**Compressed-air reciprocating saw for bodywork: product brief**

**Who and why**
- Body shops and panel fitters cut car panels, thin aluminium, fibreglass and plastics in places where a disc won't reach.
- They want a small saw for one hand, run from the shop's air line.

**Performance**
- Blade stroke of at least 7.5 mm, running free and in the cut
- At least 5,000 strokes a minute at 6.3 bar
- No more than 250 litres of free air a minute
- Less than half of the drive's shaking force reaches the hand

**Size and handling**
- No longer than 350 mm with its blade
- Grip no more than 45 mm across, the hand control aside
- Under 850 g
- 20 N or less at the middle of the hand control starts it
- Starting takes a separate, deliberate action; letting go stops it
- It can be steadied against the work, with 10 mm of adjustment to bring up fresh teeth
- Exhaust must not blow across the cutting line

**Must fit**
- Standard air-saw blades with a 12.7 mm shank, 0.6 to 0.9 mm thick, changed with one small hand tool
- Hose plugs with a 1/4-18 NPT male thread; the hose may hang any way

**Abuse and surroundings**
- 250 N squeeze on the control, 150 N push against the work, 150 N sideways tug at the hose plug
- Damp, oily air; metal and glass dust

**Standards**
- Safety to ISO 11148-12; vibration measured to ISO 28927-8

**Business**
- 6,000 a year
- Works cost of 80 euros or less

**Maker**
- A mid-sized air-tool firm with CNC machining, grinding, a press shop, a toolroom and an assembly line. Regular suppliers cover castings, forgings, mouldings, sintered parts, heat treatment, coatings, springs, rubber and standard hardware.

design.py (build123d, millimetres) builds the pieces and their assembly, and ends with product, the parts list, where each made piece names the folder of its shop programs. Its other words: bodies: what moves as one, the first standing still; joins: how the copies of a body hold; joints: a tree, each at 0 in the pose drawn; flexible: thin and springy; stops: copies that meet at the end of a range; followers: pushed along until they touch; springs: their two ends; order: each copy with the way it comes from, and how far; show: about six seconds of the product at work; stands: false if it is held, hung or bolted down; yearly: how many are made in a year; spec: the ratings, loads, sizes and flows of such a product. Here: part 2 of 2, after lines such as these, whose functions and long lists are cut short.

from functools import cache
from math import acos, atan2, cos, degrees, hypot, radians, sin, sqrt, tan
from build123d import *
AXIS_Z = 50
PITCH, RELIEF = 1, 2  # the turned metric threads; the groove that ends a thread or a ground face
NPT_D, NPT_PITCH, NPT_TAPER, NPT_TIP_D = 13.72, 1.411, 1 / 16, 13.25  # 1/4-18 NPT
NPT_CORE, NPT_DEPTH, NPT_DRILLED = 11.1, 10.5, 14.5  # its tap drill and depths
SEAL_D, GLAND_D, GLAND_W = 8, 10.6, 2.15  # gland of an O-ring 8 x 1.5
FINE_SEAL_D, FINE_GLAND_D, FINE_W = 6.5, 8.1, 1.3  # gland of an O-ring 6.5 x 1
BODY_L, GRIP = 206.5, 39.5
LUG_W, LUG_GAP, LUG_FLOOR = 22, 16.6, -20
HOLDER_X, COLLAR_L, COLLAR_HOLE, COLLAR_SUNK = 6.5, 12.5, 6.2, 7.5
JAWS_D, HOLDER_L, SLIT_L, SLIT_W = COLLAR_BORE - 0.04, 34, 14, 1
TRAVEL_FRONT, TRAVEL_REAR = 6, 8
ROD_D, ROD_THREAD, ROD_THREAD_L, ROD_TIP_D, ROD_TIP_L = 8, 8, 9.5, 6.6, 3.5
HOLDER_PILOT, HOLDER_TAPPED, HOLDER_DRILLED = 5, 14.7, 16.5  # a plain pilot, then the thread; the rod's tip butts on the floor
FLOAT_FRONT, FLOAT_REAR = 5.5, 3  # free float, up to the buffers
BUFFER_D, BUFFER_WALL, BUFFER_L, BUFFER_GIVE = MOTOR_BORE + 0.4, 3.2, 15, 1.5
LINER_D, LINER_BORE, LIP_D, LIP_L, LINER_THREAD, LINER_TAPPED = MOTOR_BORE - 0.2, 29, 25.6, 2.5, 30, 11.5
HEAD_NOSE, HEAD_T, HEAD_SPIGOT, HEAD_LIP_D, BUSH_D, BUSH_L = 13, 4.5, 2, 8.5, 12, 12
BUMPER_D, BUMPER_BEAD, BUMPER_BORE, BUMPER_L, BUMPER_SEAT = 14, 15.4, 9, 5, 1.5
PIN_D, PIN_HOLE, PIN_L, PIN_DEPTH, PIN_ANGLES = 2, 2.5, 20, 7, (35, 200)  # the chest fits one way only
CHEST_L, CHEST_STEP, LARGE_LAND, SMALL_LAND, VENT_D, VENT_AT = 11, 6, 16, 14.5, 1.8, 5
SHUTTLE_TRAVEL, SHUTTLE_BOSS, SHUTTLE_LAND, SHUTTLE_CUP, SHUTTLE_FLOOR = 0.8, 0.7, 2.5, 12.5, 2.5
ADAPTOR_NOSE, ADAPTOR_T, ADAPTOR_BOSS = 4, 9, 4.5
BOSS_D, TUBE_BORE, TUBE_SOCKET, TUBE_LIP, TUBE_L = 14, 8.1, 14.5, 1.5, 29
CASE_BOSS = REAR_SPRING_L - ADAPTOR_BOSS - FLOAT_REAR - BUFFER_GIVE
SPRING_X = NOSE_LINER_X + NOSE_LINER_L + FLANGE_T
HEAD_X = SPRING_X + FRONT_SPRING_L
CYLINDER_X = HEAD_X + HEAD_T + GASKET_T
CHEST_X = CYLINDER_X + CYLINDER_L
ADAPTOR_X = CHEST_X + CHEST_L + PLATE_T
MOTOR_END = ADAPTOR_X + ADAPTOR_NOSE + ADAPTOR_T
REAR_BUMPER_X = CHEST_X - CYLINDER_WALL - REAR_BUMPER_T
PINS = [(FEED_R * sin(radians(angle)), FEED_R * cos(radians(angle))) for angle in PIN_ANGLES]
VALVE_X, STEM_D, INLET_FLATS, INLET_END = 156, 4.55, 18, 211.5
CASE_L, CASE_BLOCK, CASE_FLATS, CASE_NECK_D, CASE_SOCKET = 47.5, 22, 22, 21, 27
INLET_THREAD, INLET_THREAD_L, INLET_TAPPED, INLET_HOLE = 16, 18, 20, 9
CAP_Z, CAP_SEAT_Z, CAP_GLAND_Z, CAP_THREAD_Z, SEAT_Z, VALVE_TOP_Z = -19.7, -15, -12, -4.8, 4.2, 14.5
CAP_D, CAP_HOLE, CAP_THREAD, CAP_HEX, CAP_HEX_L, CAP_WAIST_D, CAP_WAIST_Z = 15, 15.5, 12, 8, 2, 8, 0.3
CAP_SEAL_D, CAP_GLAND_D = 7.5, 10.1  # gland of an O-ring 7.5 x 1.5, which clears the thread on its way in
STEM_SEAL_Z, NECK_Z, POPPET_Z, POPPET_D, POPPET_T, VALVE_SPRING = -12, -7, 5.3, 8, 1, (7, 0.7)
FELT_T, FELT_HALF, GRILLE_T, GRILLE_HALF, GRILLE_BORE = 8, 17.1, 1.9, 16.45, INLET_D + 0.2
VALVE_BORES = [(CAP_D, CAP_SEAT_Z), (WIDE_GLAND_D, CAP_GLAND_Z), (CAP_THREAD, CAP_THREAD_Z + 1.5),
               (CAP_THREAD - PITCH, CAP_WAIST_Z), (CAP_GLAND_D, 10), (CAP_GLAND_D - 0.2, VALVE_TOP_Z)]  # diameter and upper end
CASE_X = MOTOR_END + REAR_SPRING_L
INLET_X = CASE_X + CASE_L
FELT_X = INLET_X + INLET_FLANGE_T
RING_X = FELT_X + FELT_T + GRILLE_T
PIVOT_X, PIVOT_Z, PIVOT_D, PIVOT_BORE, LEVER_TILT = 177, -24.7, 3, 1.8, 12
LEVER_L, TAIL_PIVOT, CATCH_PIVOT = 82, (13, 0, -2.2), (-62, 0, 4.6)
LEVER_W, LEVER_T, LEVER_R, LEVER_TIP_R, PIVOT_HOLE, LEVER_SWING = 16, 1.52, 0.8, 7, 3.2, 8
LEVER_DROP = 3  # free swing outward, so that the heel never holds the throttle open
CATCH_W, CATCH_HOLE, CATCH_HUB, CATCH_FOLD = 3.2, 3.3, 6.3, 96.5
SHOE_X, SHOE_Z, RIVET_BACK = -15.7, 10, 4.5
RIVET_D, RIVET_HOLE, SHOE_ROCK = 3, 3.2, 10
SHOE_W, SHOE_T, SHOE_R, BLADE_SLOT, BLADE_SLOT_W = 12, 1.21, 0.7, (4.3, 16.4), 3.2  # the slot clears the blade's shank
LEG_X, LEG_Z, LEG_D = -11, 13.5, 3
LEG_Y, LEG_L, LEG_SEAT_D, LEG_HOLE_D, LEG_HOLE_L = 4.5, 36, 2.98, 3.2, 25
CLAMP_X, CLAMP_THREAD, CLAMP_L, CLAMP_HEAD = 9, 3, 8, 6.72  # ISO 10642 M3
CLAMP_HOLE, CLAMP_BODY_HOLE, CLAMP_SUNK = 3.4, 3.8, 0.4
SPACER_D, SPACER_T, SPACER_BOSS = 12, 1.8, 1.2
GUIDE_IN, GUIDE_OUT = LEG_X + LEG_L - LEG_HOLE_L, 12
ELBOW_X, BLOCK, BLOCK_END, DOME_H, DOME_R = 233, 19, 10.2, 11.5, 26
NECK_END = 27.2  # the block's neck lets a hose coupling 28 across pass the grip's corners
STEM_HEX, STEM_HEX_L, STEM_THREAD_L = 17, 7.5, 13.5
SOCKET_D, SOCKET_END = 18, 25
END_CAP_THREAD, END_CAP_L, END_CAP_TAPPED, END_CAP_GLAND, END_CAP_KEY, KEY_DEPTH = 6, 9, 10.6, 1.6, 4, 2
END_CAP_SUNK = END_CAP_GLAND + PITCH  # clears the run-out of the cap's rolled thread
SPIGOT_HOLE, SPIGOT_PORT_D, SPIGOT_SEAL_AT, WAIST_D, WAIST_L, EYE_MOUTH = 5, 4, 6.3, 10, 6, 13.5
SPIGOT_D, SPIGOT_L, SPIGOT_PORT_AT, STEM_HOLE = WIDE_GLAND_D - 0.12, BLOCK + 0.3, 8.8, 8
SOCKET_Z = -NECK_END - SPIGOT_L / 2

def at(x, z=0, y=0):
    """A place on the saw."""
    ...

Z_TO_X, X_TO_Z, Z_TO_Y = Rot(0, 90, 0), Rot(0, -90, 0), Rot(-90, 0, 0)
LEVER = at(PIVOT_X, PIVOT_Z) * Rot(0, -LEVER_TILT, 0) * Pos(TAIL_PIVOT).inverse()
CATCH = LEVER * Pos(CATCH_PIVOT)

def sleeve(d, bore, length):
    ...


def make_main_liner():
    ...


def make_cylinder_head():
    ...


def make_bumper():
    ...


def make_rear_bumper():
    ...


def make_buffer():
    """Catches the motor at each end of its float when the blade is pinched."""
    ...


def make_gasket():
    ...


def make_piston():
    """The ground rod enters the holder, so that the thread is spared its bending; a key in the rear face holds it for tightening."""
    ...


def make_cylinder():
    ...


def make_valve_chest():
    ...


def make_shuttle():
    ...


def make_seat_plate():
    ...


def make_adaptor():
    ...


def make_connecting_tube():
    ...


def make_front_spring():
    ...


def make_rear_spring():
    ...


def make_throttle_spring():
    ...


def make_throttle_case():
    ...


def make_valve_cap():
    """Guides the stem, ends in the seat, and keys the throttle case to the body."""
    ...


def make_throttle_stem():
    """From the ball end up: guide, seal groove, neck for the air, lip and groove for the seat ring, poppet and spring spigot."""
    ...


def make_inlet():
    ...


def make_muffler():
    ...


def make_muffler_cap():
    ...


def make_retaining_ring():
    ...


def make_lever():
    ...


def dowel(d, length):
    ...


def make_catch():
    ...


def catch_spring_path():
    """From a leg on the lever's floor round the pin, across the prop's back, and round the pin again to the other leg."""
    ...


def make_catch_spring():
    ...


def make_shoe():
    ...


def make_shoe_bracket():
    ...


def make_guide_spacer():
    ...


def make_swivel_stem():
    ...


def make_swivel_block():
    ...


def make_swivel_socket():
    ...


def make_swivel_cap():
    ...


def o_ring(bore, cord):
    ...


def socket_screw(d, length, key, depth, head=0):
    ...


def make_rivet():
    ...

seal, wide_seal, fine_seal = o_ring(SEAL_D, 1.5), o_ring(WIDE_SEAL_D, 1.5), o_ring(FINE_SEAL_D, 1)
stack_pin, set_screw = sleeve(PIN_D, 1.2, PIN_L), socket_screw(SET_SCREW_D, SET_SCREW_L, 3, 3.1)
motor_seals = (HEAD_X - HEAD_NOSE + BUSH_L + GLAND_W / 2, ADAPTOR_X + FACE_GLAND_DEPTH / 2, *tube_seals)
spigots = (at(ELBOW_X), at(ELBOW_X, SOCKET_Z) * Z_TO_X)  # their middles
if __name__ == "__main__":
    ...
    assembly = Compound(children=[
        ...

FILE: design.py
        at(SPRING_X) * Z_TO_X * make_front_spring(),  # Front spring-1
        *[at(x) * Z_TO_X * make_buffer() for x in (SPRING_X, CASE_X - BUFFER_L)],  # Buffer
        at(HEAD_X) * make_main_liner(),  # Main liner-1
        at(HEAD_X) * make_cylinder_head(),  # Cylinder head-1

        at(HEAD_X - HEAD_NOSE) * Z_TO_X * sleeve(BUSH_D + 0.04, ROD_D, BUSH_L),  # Rod bush-1
        at(HEAD_X + HEAD_T - BUMPER_SEAT) * Z_TO_X * make_bumper(),  # Bumper-1
        at(HOLDER_X + HOLDER_L) * make_piston(),  # Piston-1
        at(HEAD_X + HEAD_T) * Z_TO_X * make_gasket(),  # Gasket-1
        at(CYLINDER_X) * make_cylinder(),  # Cylinder-1
        at(REAR_BUMPER_X) * Z_TO_X * make_rear_bumper(),  # Rear bumper-1
        *[at(CHEST_X - PIN_DEPTH, z, y) * Z_TO_X * stack_pin for y, z in PINS],  # Stack pin
        at(CHEST_X) * make_shuttle(),  # Shuttle-1
        at(CHEST_X) * make_valve_chest(),  # Valve chest-1
        at(CHEST_X + CHEST_L) * make_seat_plate(),  # Seat plate-1
        at(ADAPTOR_X) * make_adaptor(),  # Adaptor-1
        *[at(x) * Z_TO_X * seal for x in motor_seals],  # O-ring
        at(CASE_X - CASE_BOSS + TUBE_SOCKET - TUBE_L) * make_connecting_tube(),  # Connecting tube-1
        at(MOTOR_END) * Z_TO_X * make_rear_spring(),  # Rear spring-1
        at(CASE_X) * make_throttle_case(),  # Throttle case-1
        at(VALVE_X) * X_TO_Z * make_valve_cap(),  # Valve cap-1

        at(VALVE_X, CAP_GLAND_Z - GLAND_W / 2) * wide_seal,  # Valve O-ring-1

        at(VALVE_X, SEAT_Z - 1 - GLAND_W / 2) * o_ring(CAP_SEAL_D, 1.5),  # Supply O-ring-1
        at(VALVE_X) * X_TO_Z * make_throttle_stem(),  # Throttle stem-1
        at(VALVE_X, STEM_SEAL_Z + FINE_W / 2) * o_ring(3, 1),  # Stem O-ring-1
        at(VALVE_X, POPPET_Z - 1) * o_ring(3, 2),  # Seat O-ring-1
        at(VALVE_X, POPPET_Z + POPPET_T) * make_throttle_spring(),  # Throttle spring-1
        at(INLET_X) * make_inlet(),  # Inlet-1
        at(INLET_X - GLAND_W / 2) * Z_TO_X * o_ring(14, 1.5),  # Inlet O-ring-1
        at(FELT_X) * make_muffler(),  # Muffler-1
        at(FELT_X + FELT_T) * make_muffler_cap(),  # Muffler cap-1
        at(RING_X) * make_retaining_ring(),  # Retaining ring-1
        LEVER * make_lever(),  # Lever-1
        at(PIVOT_X, PIVOT_Z, -LUG_W / 2) * Z_TO_Y * sleeve(PIVOT_D, PIVOT_BORE, LUG_W),  # Lever pin-1
        CATCH * make_catch(),  # Catch-1
        CATCH * Pos(0, -LEVER_W / 2) * Z_TO_Y * sleeve(PIVOT_D, PIVOT_BORE, LEVER_W),  # Catch pin-1
        CATCH * make_catch_spring(),  # Catch spring-1
        at(SHOE_X - RIVET_BACK, SHOE_Z) * Z_TO_X * make_shoe(),  # Shoe-1
        at(SHOE_X, SHOE_Z, SHOE_W / 2) * Z_TO_Y * make_rivet(),  # Rivet-1
        at(SHOE_X, SHOE_Z) * make_shoe_bracket(),  # Shoe bracket-1
        *[at(LEG_X, LEG_Z, y) * Z_TO_X * dowel(LEG_D, LEG_L) for y in (-LEG_Y, LEG_Y)],  # Guide leg
        at(CLAMP_X, LEG_Z + LEG_D / 2) * X_TO_Z * make_guide_spacer(),  # Guide spacer-1
        at(CLAMP_X, LEG_Z + LEG_D / 2 + SPACER_T - CLAMP_SUNK) * socket_screw(CLAMP_THREAD, CLAMP_L, 2, 1.3, CLAMP_HEAD),  # Guide screw-1
        at(ELBOW_X - SPIGOT_L / 2) * Rot(30, 0, 0) * make_swivel_stem(),  # Swivel stem-1
        at(ELBOW_X) * Z_TO_X * make_swivel_block(),  # Swivel block-1
        at(ELBOW_X, SOCKET_Z) * make_swivel_socket(),  # Swivel socket-1
        *[place * Pos(way * SPIGOT_SEAL_AT, 0) * Z_TO_X * wide_seal for place in spigots for way in (-1, 1)],  # Swivel O-ring
        *[place * Pos(SPIGOT_L / 2, 0) * make_swivel_cap() for place in spigots],  # Swivel cap
        *[place * Pos((SPIGOT_L - FINE_W) / 2, 0) * Z_TO_X * fine_seal for place in spigots],  # Cap O-ring
    ])


def point(x, z=0, y=0):
    return [x, y, AXIS_Z + z]


def thread(male, d, start, length, pitch=PITCH):
    return {"male": male, "d": d, "pitch": pitch, "from": [start, 0, 0], "to": [start + length, 0, 0]}


def made(name, material, finish, *threads):
    return {name: {"folder": name.lower().replace(" ", "_"), "material": material, "finish": finish, "threads": threads}}


def joint(name, kind, on, moves, place, axis, **more):
    return {"name": name, "type": kind, "on": on, "moves": moves, "at": place, "axis": axis, **more}


def put(way, travel, *copies):
    """One step for each copy, all from the same side."""
    return [{"put": [copy], "from": way, "travel": travel} for copy in copies]


def group(name, first, *steps):
    return {"group": name, "steps": [{"put": [first]}, *sum(steps, [])]}


FRONT, REAR, NEAR, FAR, BELOW, ABOVE = [-1, 0, 0], [1, 0, 0], [0, -1, 0], [0, 1, 0], [0, 0, -1], [0, 0, 1]
ALUMINIUM, BRASS, SHEET = "aluminium 6061-T6", "brass C360", "steel DC01"
FREE_STEEL, CASE_STEEL, ALLOY_STEEL = "free-cutting steel 11SMnPb30", "case-hardening steel 16MnCr5", "alloy steel 42CrMo4"
MALE, FEMALE = True, False
DARK, BLACK, NITRILE = "#3f4b47", "blackened steel", {"material": "rubber NBR"}
SPRING_STEEL = {"material": "spring steel", "finish": BLACK}
CYCLE = [{"move": {"stroke": TRAVEL_REAR - 1, "float": -3.4}, "seconds": 0.2}, {"move": {"shuttle": SHUTTLE_TRAVEL}, "seconds": 0.05},
         {"move": {"stroke": 0.5 - TRAVEL_FRONT, "float": 0.5}, "seconds": 0.2}, {"move": {"shuttle": 0}, "seconds": 0.05}]

product = {
    "name": "Air reciprocating saw",
    "yearly": 6000,
    "stands": False,
    "pieces": {
        **made("Body", "PA6-GF30", DARK + " plastic"),
        **made("Nose liner", CASE_STEEL, BLACK),
        **made("Blade holder", ALLOY_STEEL, "steel", thread(FEMALE, ROD_THREAD, HOLDER_L - HOLDER_PILOT, HOLDER_PILOT - HOLDER_TAPPED)),
        **made("Blade collar", BRASS, "brass"),
        **made("Front spring", "spring steel", "steel"),
        **made("Buffer", "TPU", "#c9a24a plastic"),
        **made("Main liner", "steel C45", "chrome", thread(FEMALE, LINER_THREAD, MOTOR_END - HEAD_X, -LINER_TAPPED)),
        **made("Cylinder head", FREE_STEEL, "steel"),
        **made("Bumper", "TPU", "#c9a24a plastic"),
        **made("Piston", CASE_STEEL, "steel", thread(MALE, ROD_THREAD, ROD_TIP_L - HOLDER_DRILLED, ROD_THREAD_L)),
        **made("Gasket", "card", "#8a5a3c plastic"),
        **made("Cylinder", CASE_STEEL, "steel"),
        **made("Rear bumper", "rubber NBR", "black rubber"),
        **made("Shuttle", ALLOY_STEEL, "steel"),
        **made("Valve chest", CASE_STEEL, "steel"),
        **made("Seat plate", CASE_STEEL, "steel"),
        **made("Adaptor", ALUMINIUM, "aluminium", thread(MALE, LINER_THREAD, ADAPTOR_NOSE, ADAPTOR_T)),
        **made("Connecting tube", "stainless steel 304", "stainless steel"),
        **made("Rear spring", "spring steel", "steel"),
        **made("Throttle case", ALUMINIUM, "aluminium", thread(FEMALE, INLET_THREAD, CASE_L - GLAND_W, -INLET_TAPPED),
               {"male": FEMALE, "d": CAP_THREAD, "pitch": PITCH,
                "from": [VALVE_X - CASE_X, 0, VALVE_BORES[1][1]], "to": [VALVE_X - CASE_X, 0, VALVE_BORES[2][1]]}),
        **made("Valve cap", FREE_STEEL, BLACK, thread(MALE, CAP_THREAD, CAP_THREAD_Z, CAP_GLAND_Z - CAP_THREAD_Z)),
        **made("Throttle stem", FREE_STEEL, BLACK),
        **made("Throttle spring", "spring steel", "steel"),
        **made("Inlet", ALUMINIUM, "aluminium", thread(MALE, INLET_THREAD, -GLAND_W - INLET_THREAD_L, INLET_THREAD_L),
               thread(FEMALE, NPT_D, INLET_END - INLET_X, -NPT_DEPTH, NPT_PITCH)),
        **made("Muffler", "felt", "grey felt"),
        **made("Muffler cap", SHEET, BLACK),
        **made("Lever", CASE_STEEL, BLACK),
        **made("Catch", "sintered steel", BLACK),
        **made("Catch spring", "spring steel", "steel"),
        **made("Shoe", SHEET, DARK + " paint"),
        **made("Shoe bracket", "sintered steel", BLACK),
        **made("Guide spacer", ALLOY_STEEL, BLACK),
        **made("Swivel stem", BRASS, "nickel", thread(MALE, NPT_D, -STEM_HEX_L - STEM_THREAD_L, STEM_THREAD_L - RELIEF, NPT_PITCH),
               thread(FEMALE, END_CAP_THREAD, SPIGOT_L - END_CAP_SUNK, END_CAP_SUNK - END_CAP_TAPPED)),
        **made("Swivel block", ALUMINIUM, "aluminium",
               thread(FEMALE, END_CAP_THREAD, NECK_END + SPIGOT_L - END_CAP_SUNK, END_CAP_SUNK - END_CAP_TAPPED)),
        **made("Swivel socket", ALUMINIUM, "aluminium", thread(FEMALE, NPT_D, SOCKET_END, -NPT_DEPTH, NPT_PITCH)),
        **made("Swivel cap", "cold-heading steel C10C", "nickel", thread(MALE, END_CAP_THREAD, -END_CAP_L, END_CAP_L - FINE_W)),
        "Blade": {"bought": "bimetal air-saw blade, 1/2 inch shank, 24 teeth an inch", **SPRING_STEEL},
        "Blade screw": {"bought": "ISO4026 M6x8", "finish": "steel"},  # with a nylon locking patch
        "Guide screw": {"bought": "ISO10642 M3x8", "finish": BLACK},  # with a nylon locking patch
        "Guide leg": {"bought": "hardened dowel pin DIN 6325 3 x 36", "material": "bearing steel 100Cr6", "finish": "steel"},
        "Rivet": {"bought": "RIVET 3x12", "finish": BLACK},
        "O-ring": {"bought": "ORING 8x1.5", **NITRILE},
        "Cap O-ring": {"bought": "ORING 6.5x1", **NITRILE},
        "Stem O-ring": {"bought": "ORING 3x1", **NITRILE},
        "Seat O-ring": {"bought": "ORING 3x2", **NITRILE},
        "Supply O-ring": {"bought": "ORING 7.5x1.5", **NITRILE},
        "Valve O-ring": {"bought": "ORING 10x1.5", **NITRILE},
        "Inlet O-ring": {"bought": "ORING 14x1.5", **NITRILE},
        "Swivel O-ring": {"bought": "ORING 10x1.5", **NITRILE},
        "Rod bush": {"bought": "sintered bronze bush ISO 2795 8 x 12 x 12", "material": "sintered bronze", "finish": "bronze"},
        # Spring pins are drawn as fitted and without their slit
        "Stack pin": {"bought": "spring pin ISO 8752 2 x 20", **SPRING_STEEL},
        "Lever pin": {"bought": "spring pin ISO 8752 3 x 22", **SPRING_STEEL},
        "Catch pin": {"bought": "spring pin ISO 8752 3 x 16", **SPRING_STEEL},
        "Retaining ring": {"bought": "internal circlip DIN 472 34 x 1.5", "flexible": True, **SPRING_STEEL},
    },
    "bodies": {
        "frame": ["Body-1"],
        "motor": ["Main liner-1", "Cylinder head-1", "Rod bush-1", "Bumper-1", "Gasket-1", "Cylinder-1", "Rear bumper-1", "Stack pin-1",
                  "Stack pin-2", "Valve chest-1", "Seat plate-1", "Adaptor-1", "O-ring-1", "O-ring-2", "O-ring-3"],
        "piston": ["Piston-1", "Blade holder-1", "Blade collar-1", "Blade-1", "Blade screw-1", "Blade screw-2"],
        "shuttle": ["Shuttle-1"],
        "stem": ["Throttle stem-1", "Stem O-ring-1", "Seat O-ring-1"],
        "lever": ["Lever-1", "Catch pin-1"],
        "catch": ["Catch-1"],
        "guide": ["Shoe bracket-1", "Guide leg-1", "Guide leg-2"],
        "shoe": ["Shoe-1", "Rivet-1"],
        "block": ["Swivel block-1", "Swivel O-ring-3", "Swivel O-ring-4", "Swivel cap-2", "Cap O-ring-2"],
        "socket": ["Swivel socket-1"],
    },
    "joins": [["Rod bush-1", "Cylinder head-1", "press"], ["Bumper-1", "Cylinder head-1", "snap"], ["Rear bumper-1", "Cylinder-1", "snap"],
              ["Buffer-1", "Body-1", "press"], ["Buffer-2", "Body-1", "press"],
              ["Stack pin-1", "Cylinder-1", "press"], ["Stack pin-2", "Cylinder-1", "press"],
              ["Guide leg-1", "Shoe bracket-1", "press"], ["Guide leg-2", "Shoe bracket-1", "press"],
              ["Lever pin-1", "Body-1", "press"], ["Catch pin-1", "Lever-1", "press"],
              ["Retaining ring-1", "Body-1", "snap"],  # let into its groove with pliers
              # Screwed tight with medium threadlocker, which hand tools undo, the pipe thread with sealant
              ["Blade holder-1", "Piston-1", "glue"], ["Adaptor-1", "Main liner-1", "glue"], ["Valve cap-1", "Throttle case-1", "glue"],
              ["Inlet-1", "Throttle case-1", "glue"], ["Swivel stem-1", "Inlet-1", "glue"],
              ["Swivel cap-1", "Swivel stem-1", "glue"], ["Swivel cap-2", "Swivel block-1", "glue"]],
    "joints": [
        joint("lever", "hinge", "frame", "lever", point(PIVOT_X, PIVOT_Z), FAR, range=[-LEVER_DROP, LEVER_SWING],
              after={"catch": 90}, holds_by="posed"),  # let go, it hangs on its heel
        joint("catch", "hinge", "lever", "catch", CATCH.position, FAR, range=[0, CATCH_FOLD]),
        # Stem, motor and shuttle are round and may also turn
        joint("throttle", "slide", "frame", "stem", point(VALVE_X, STEM_SEAL_Z), ABOVE, range=[0, 2.2]),  # as far as the lever lifts it
        joint("float", "slide", "frame", "motor", point(CHEST_X), REAR, range=[-FLOAT_FRONT, FLOAT_REAR]),
        joint("stroke", "slide", "motor", "piston", point(HEAD_X), REAR, range=[-TRAVEL_FRONT, TRAVEL_REAR], holds_by="load"),
        joint("shuttle", "slide", "motor", "shuttle", point(CHEST_X + CHEST_STEP), REAR, range=[0, SHUTTLE_TRAVEL], holds_by="load"),
        joint("guide", "slide", "frame", "guide", point(CLAMP_X, LEG_Z), FRONT, range=[GUIDE_IN, GUIDE_OUT],
              comes_out=True, holds_by=["Guide spacer-1", "Guide leg-1"]),
        joint("shoe", "hinge", "guide", "shoe", point(SHOE_X, SHOE_Z), FAR, range=[0, SHOE_ROCK], holds_by="load"),
        joint("swivel", "hinge", "frame", "block", point(ELBOW_X), REAR, holds_by=["Swivel O-ring-1", "Swivel block-1"]),
        joint("elbow", "hinge", "block", "socket", point(ELBOW_X, SOCKET_Z), ABOVE, holds_by=["Swivel O-ring-3", "Swivel socket-1"]),
    ],
    "stops": [{"joint": name, "at": value, "between": pair} for name, value, *pair in [
        ("lever", -LEVER_DROP, "Lever-1", "Body-1"), ("lever", LEVER_SWING, "Lever-1", "Body-1"),
        ("catch", 0, "Catch-1", "Lever-1"), ("catch", CATCH_FOLD, "Catch-1", "Lever-1"),
        ("float", -FLOAT_FRONT, "Main liner-1", "Buffer-1"), ("float", FLOAT_REAR, "Adaptor-1", "Buffer-2"),
        ("stroke", -TRAVEL_FRONT, "Piston-1", "Bumper-1"), ("stroke", TRAVEL_REAR, "Piston-1", "Rear bumper-1"),
        ("shuttle", 0, "Shuttle-1", "Cylinder-1"), ("shuttle", SHUTTLE_TRAVEL, "Shuttle-1", "Seat plate-1"),
        ("guide", GUIDE_IN, "Guide leg-1", "Body-1"),
        ("throttle", 0, "Seat O-ring-1", "Valve cap-1"),
        ("shoe", 0, "Shoe-1", "Shoe bracket-1"), ("shoe", SHOE_ROCK, "Shoe-1", "Shoe bracket-1")]],
    "followers": [{"joint": "throttle", "between": ["Throttle stem-1", "Lever-1"], "toward": -1}],
    "springs": [
        {"copy": "Front spring-1", "from": ["frame", point(SPRING_X)], "to": ["motor", point(HEAD_X)]},
        {"copy": "Rear spring-1", "from": ["motor", point(MOTOR_END)], "to": ["frame", point(CASE_X)]},
        {"copy": "Throttle spring-1", "from": ["stem", point(VALVE_X, POPPET_Z + POPPET_T)], "to": ["frame", point(VALVE_X, VALVE_TOP_Z)]},
        {"copy": "Catch spring-1", "from": ["lever", (CATCH * catch_spring_path()) @ 0], "to": ["catch", (CATCH * catch_spring_path()) @ 0.5]},
    ],
    "order": [
        group("adaptor", "Adaptor-1", put(FRONT, 10, "O-ring-2"), put(REAR, 10, "O-ring-3")),
        group("cylinder", "Cylinder-1", put(FRONT, 35, "Rear bumper-1")),
        group("motor", "Cylinder head-1", put(FRONT, 20, "O-ring-1", "Rod bush-1"),
              put(REAR, 65, "Bumper-1", "Piston-1"), put(FRONT, 20, "Blade holder-1"),
              put(REAR, 50, "Gasket-1", "@cylinder", "Stack pin-1", "Stack pin-2", "Shuttle-1", "Valve chest-1", "Seat plate-1"),
              put(FRONT, 120, "Main liner-1"), put(REAR, 20, "@adaptor")),
        group("inlet", "Inlet-1", put(FRONT, 15, "Inlet O-ring-1")),
        group("case", "Throttle case-1", put(FRONT, 30, "O-ring-4", "Connecting tube-1", "Rear spring-1"), put(REAR, 20, "@inlet")),
        group("stem", "Throttle stem-1", put(BELOW, 35, "Seat O-ring-1", "Stem O-ring-1")),
        group("valve", "Valve cap-1", put(ABOVE, 35, "Valve O-ring-1", "Supply O-ring-1", "@stem", "Throttle spring-1")),
        group("lever", "Lever-1", put([-0.5, 0, 0.85], 25, "Catch-1"), put(Plane(LEVER).x_dir, 25, "Catch spring-1"), put(NEAR, 20, "Catch pin-1")),
        group("guide", "Shoe bracket-1", put(REAR, 10, "Guide leg-1", "Guide leg-2"), put(FRONT, 20, "Shoe-1"), put(FAR, 20, "Rivet-1")),
        *[group(f"cap {k}", f"Swivel cap-{k}", put(way, 10, f"Cap O-ring-{k}")) for k, way in ((1, FRONT), (2, ABOVE))],
        group("elbow", "Swivel block-1", put(BELOW, 25, "Swivel O-ring-3", "Swivel O-ring-4", "Swivel socket-1", "@cap 2")),
        {"put": ["Body-1"]},
        *put(REAR, 210, "Nose liner-1", "Buffer-1", "Front spring-1", "@motor", "Buffer-2", "@case"),
        *put(REAR, 25, "Muffler-1", "Muffler cap-1", "Retaining ring-1"),
        *put(BELOW, 45, "@valve", "@lever"), *put(NEAR, 25, "Lever pin-1"),
        *put(FRONT, 25, "Blade collar-1", "Blade-1"), *put(NEAR, 20, "Blade screw-1"), *put(FAR, 20, "Blade screw-2"),
        *put(FRONT, 85, "@guide"), *put(ABOVE, 15, "Guide spacer-1", "Guide screw-1"),
        *put(REAR, 25, "Swivel stem-1", "Swivel O-ring-1", "Swivel O-ring-2", "@elbow", "@cap 1"),
    ],
    "show": [{"move": {"swivel": 60, "elbow": 45}, "seconds": 0.8}, {"move": {"catch": 90}, "seconds": 0.6},
             {"move": {"lever": LEVER_SWING}, "seconds": 0.5}, *CYCLE * 6,
             {"move": {"lever": 0, "stroke": 0, "float": 0}, "seconds": 0.4}, {"move": {"catch": 0, "swivel": 0, "elbow": 0}, "seconds": 0.7}],
    "spec": {
        "size": [315, GRIP, None], "grams": 770, "mates": [["Swivel socket-1", "NPT 1/4"], ["Inlet-1", "NPT 1/4"]],
        "work": [{"drive": "lever", "by": "hand", "out": "throttle", "travel": 2.1, "newtons": 33}],
        "loads": [{"in": copy, "bar": 6.3} for copy in ("Cylinder-1", "Throttle case-1", "Swivel socket-1")]
        + [{"on": "Shoe-1", "newtons": 150, "way": REAR, "at": point(SHOE_X - RIVET_BACK, -7)},
           {"joint": "lever", "newtons": 250},
           {"on": "Lever-1", "newtons": 250, "way": ABOVE, "at": (LEVER * Pos(-LEVER_L / 2, 0)).position},
           {"on": "Swivel socket-1", "newtons": 150, "way": BELOW, "at": point(ELBOW_X + SOCKET_END, SOCKET_Z)}],
        "flows": [{"of": "air", "bar": 6.3, "bore": 2.5, "in": point(ELBOW_X + SOCKET_END - 2, SOCKET_Z), "out": point(INLET_X - 5, 0, 14.5),
                   "open": {"catch": 90, "lever": LEVER_SWING, "stroke": TRAVEL_REAR}, "shut": {"lever": 0, "stroke": TRAVEL_REAR}}],
    },
}
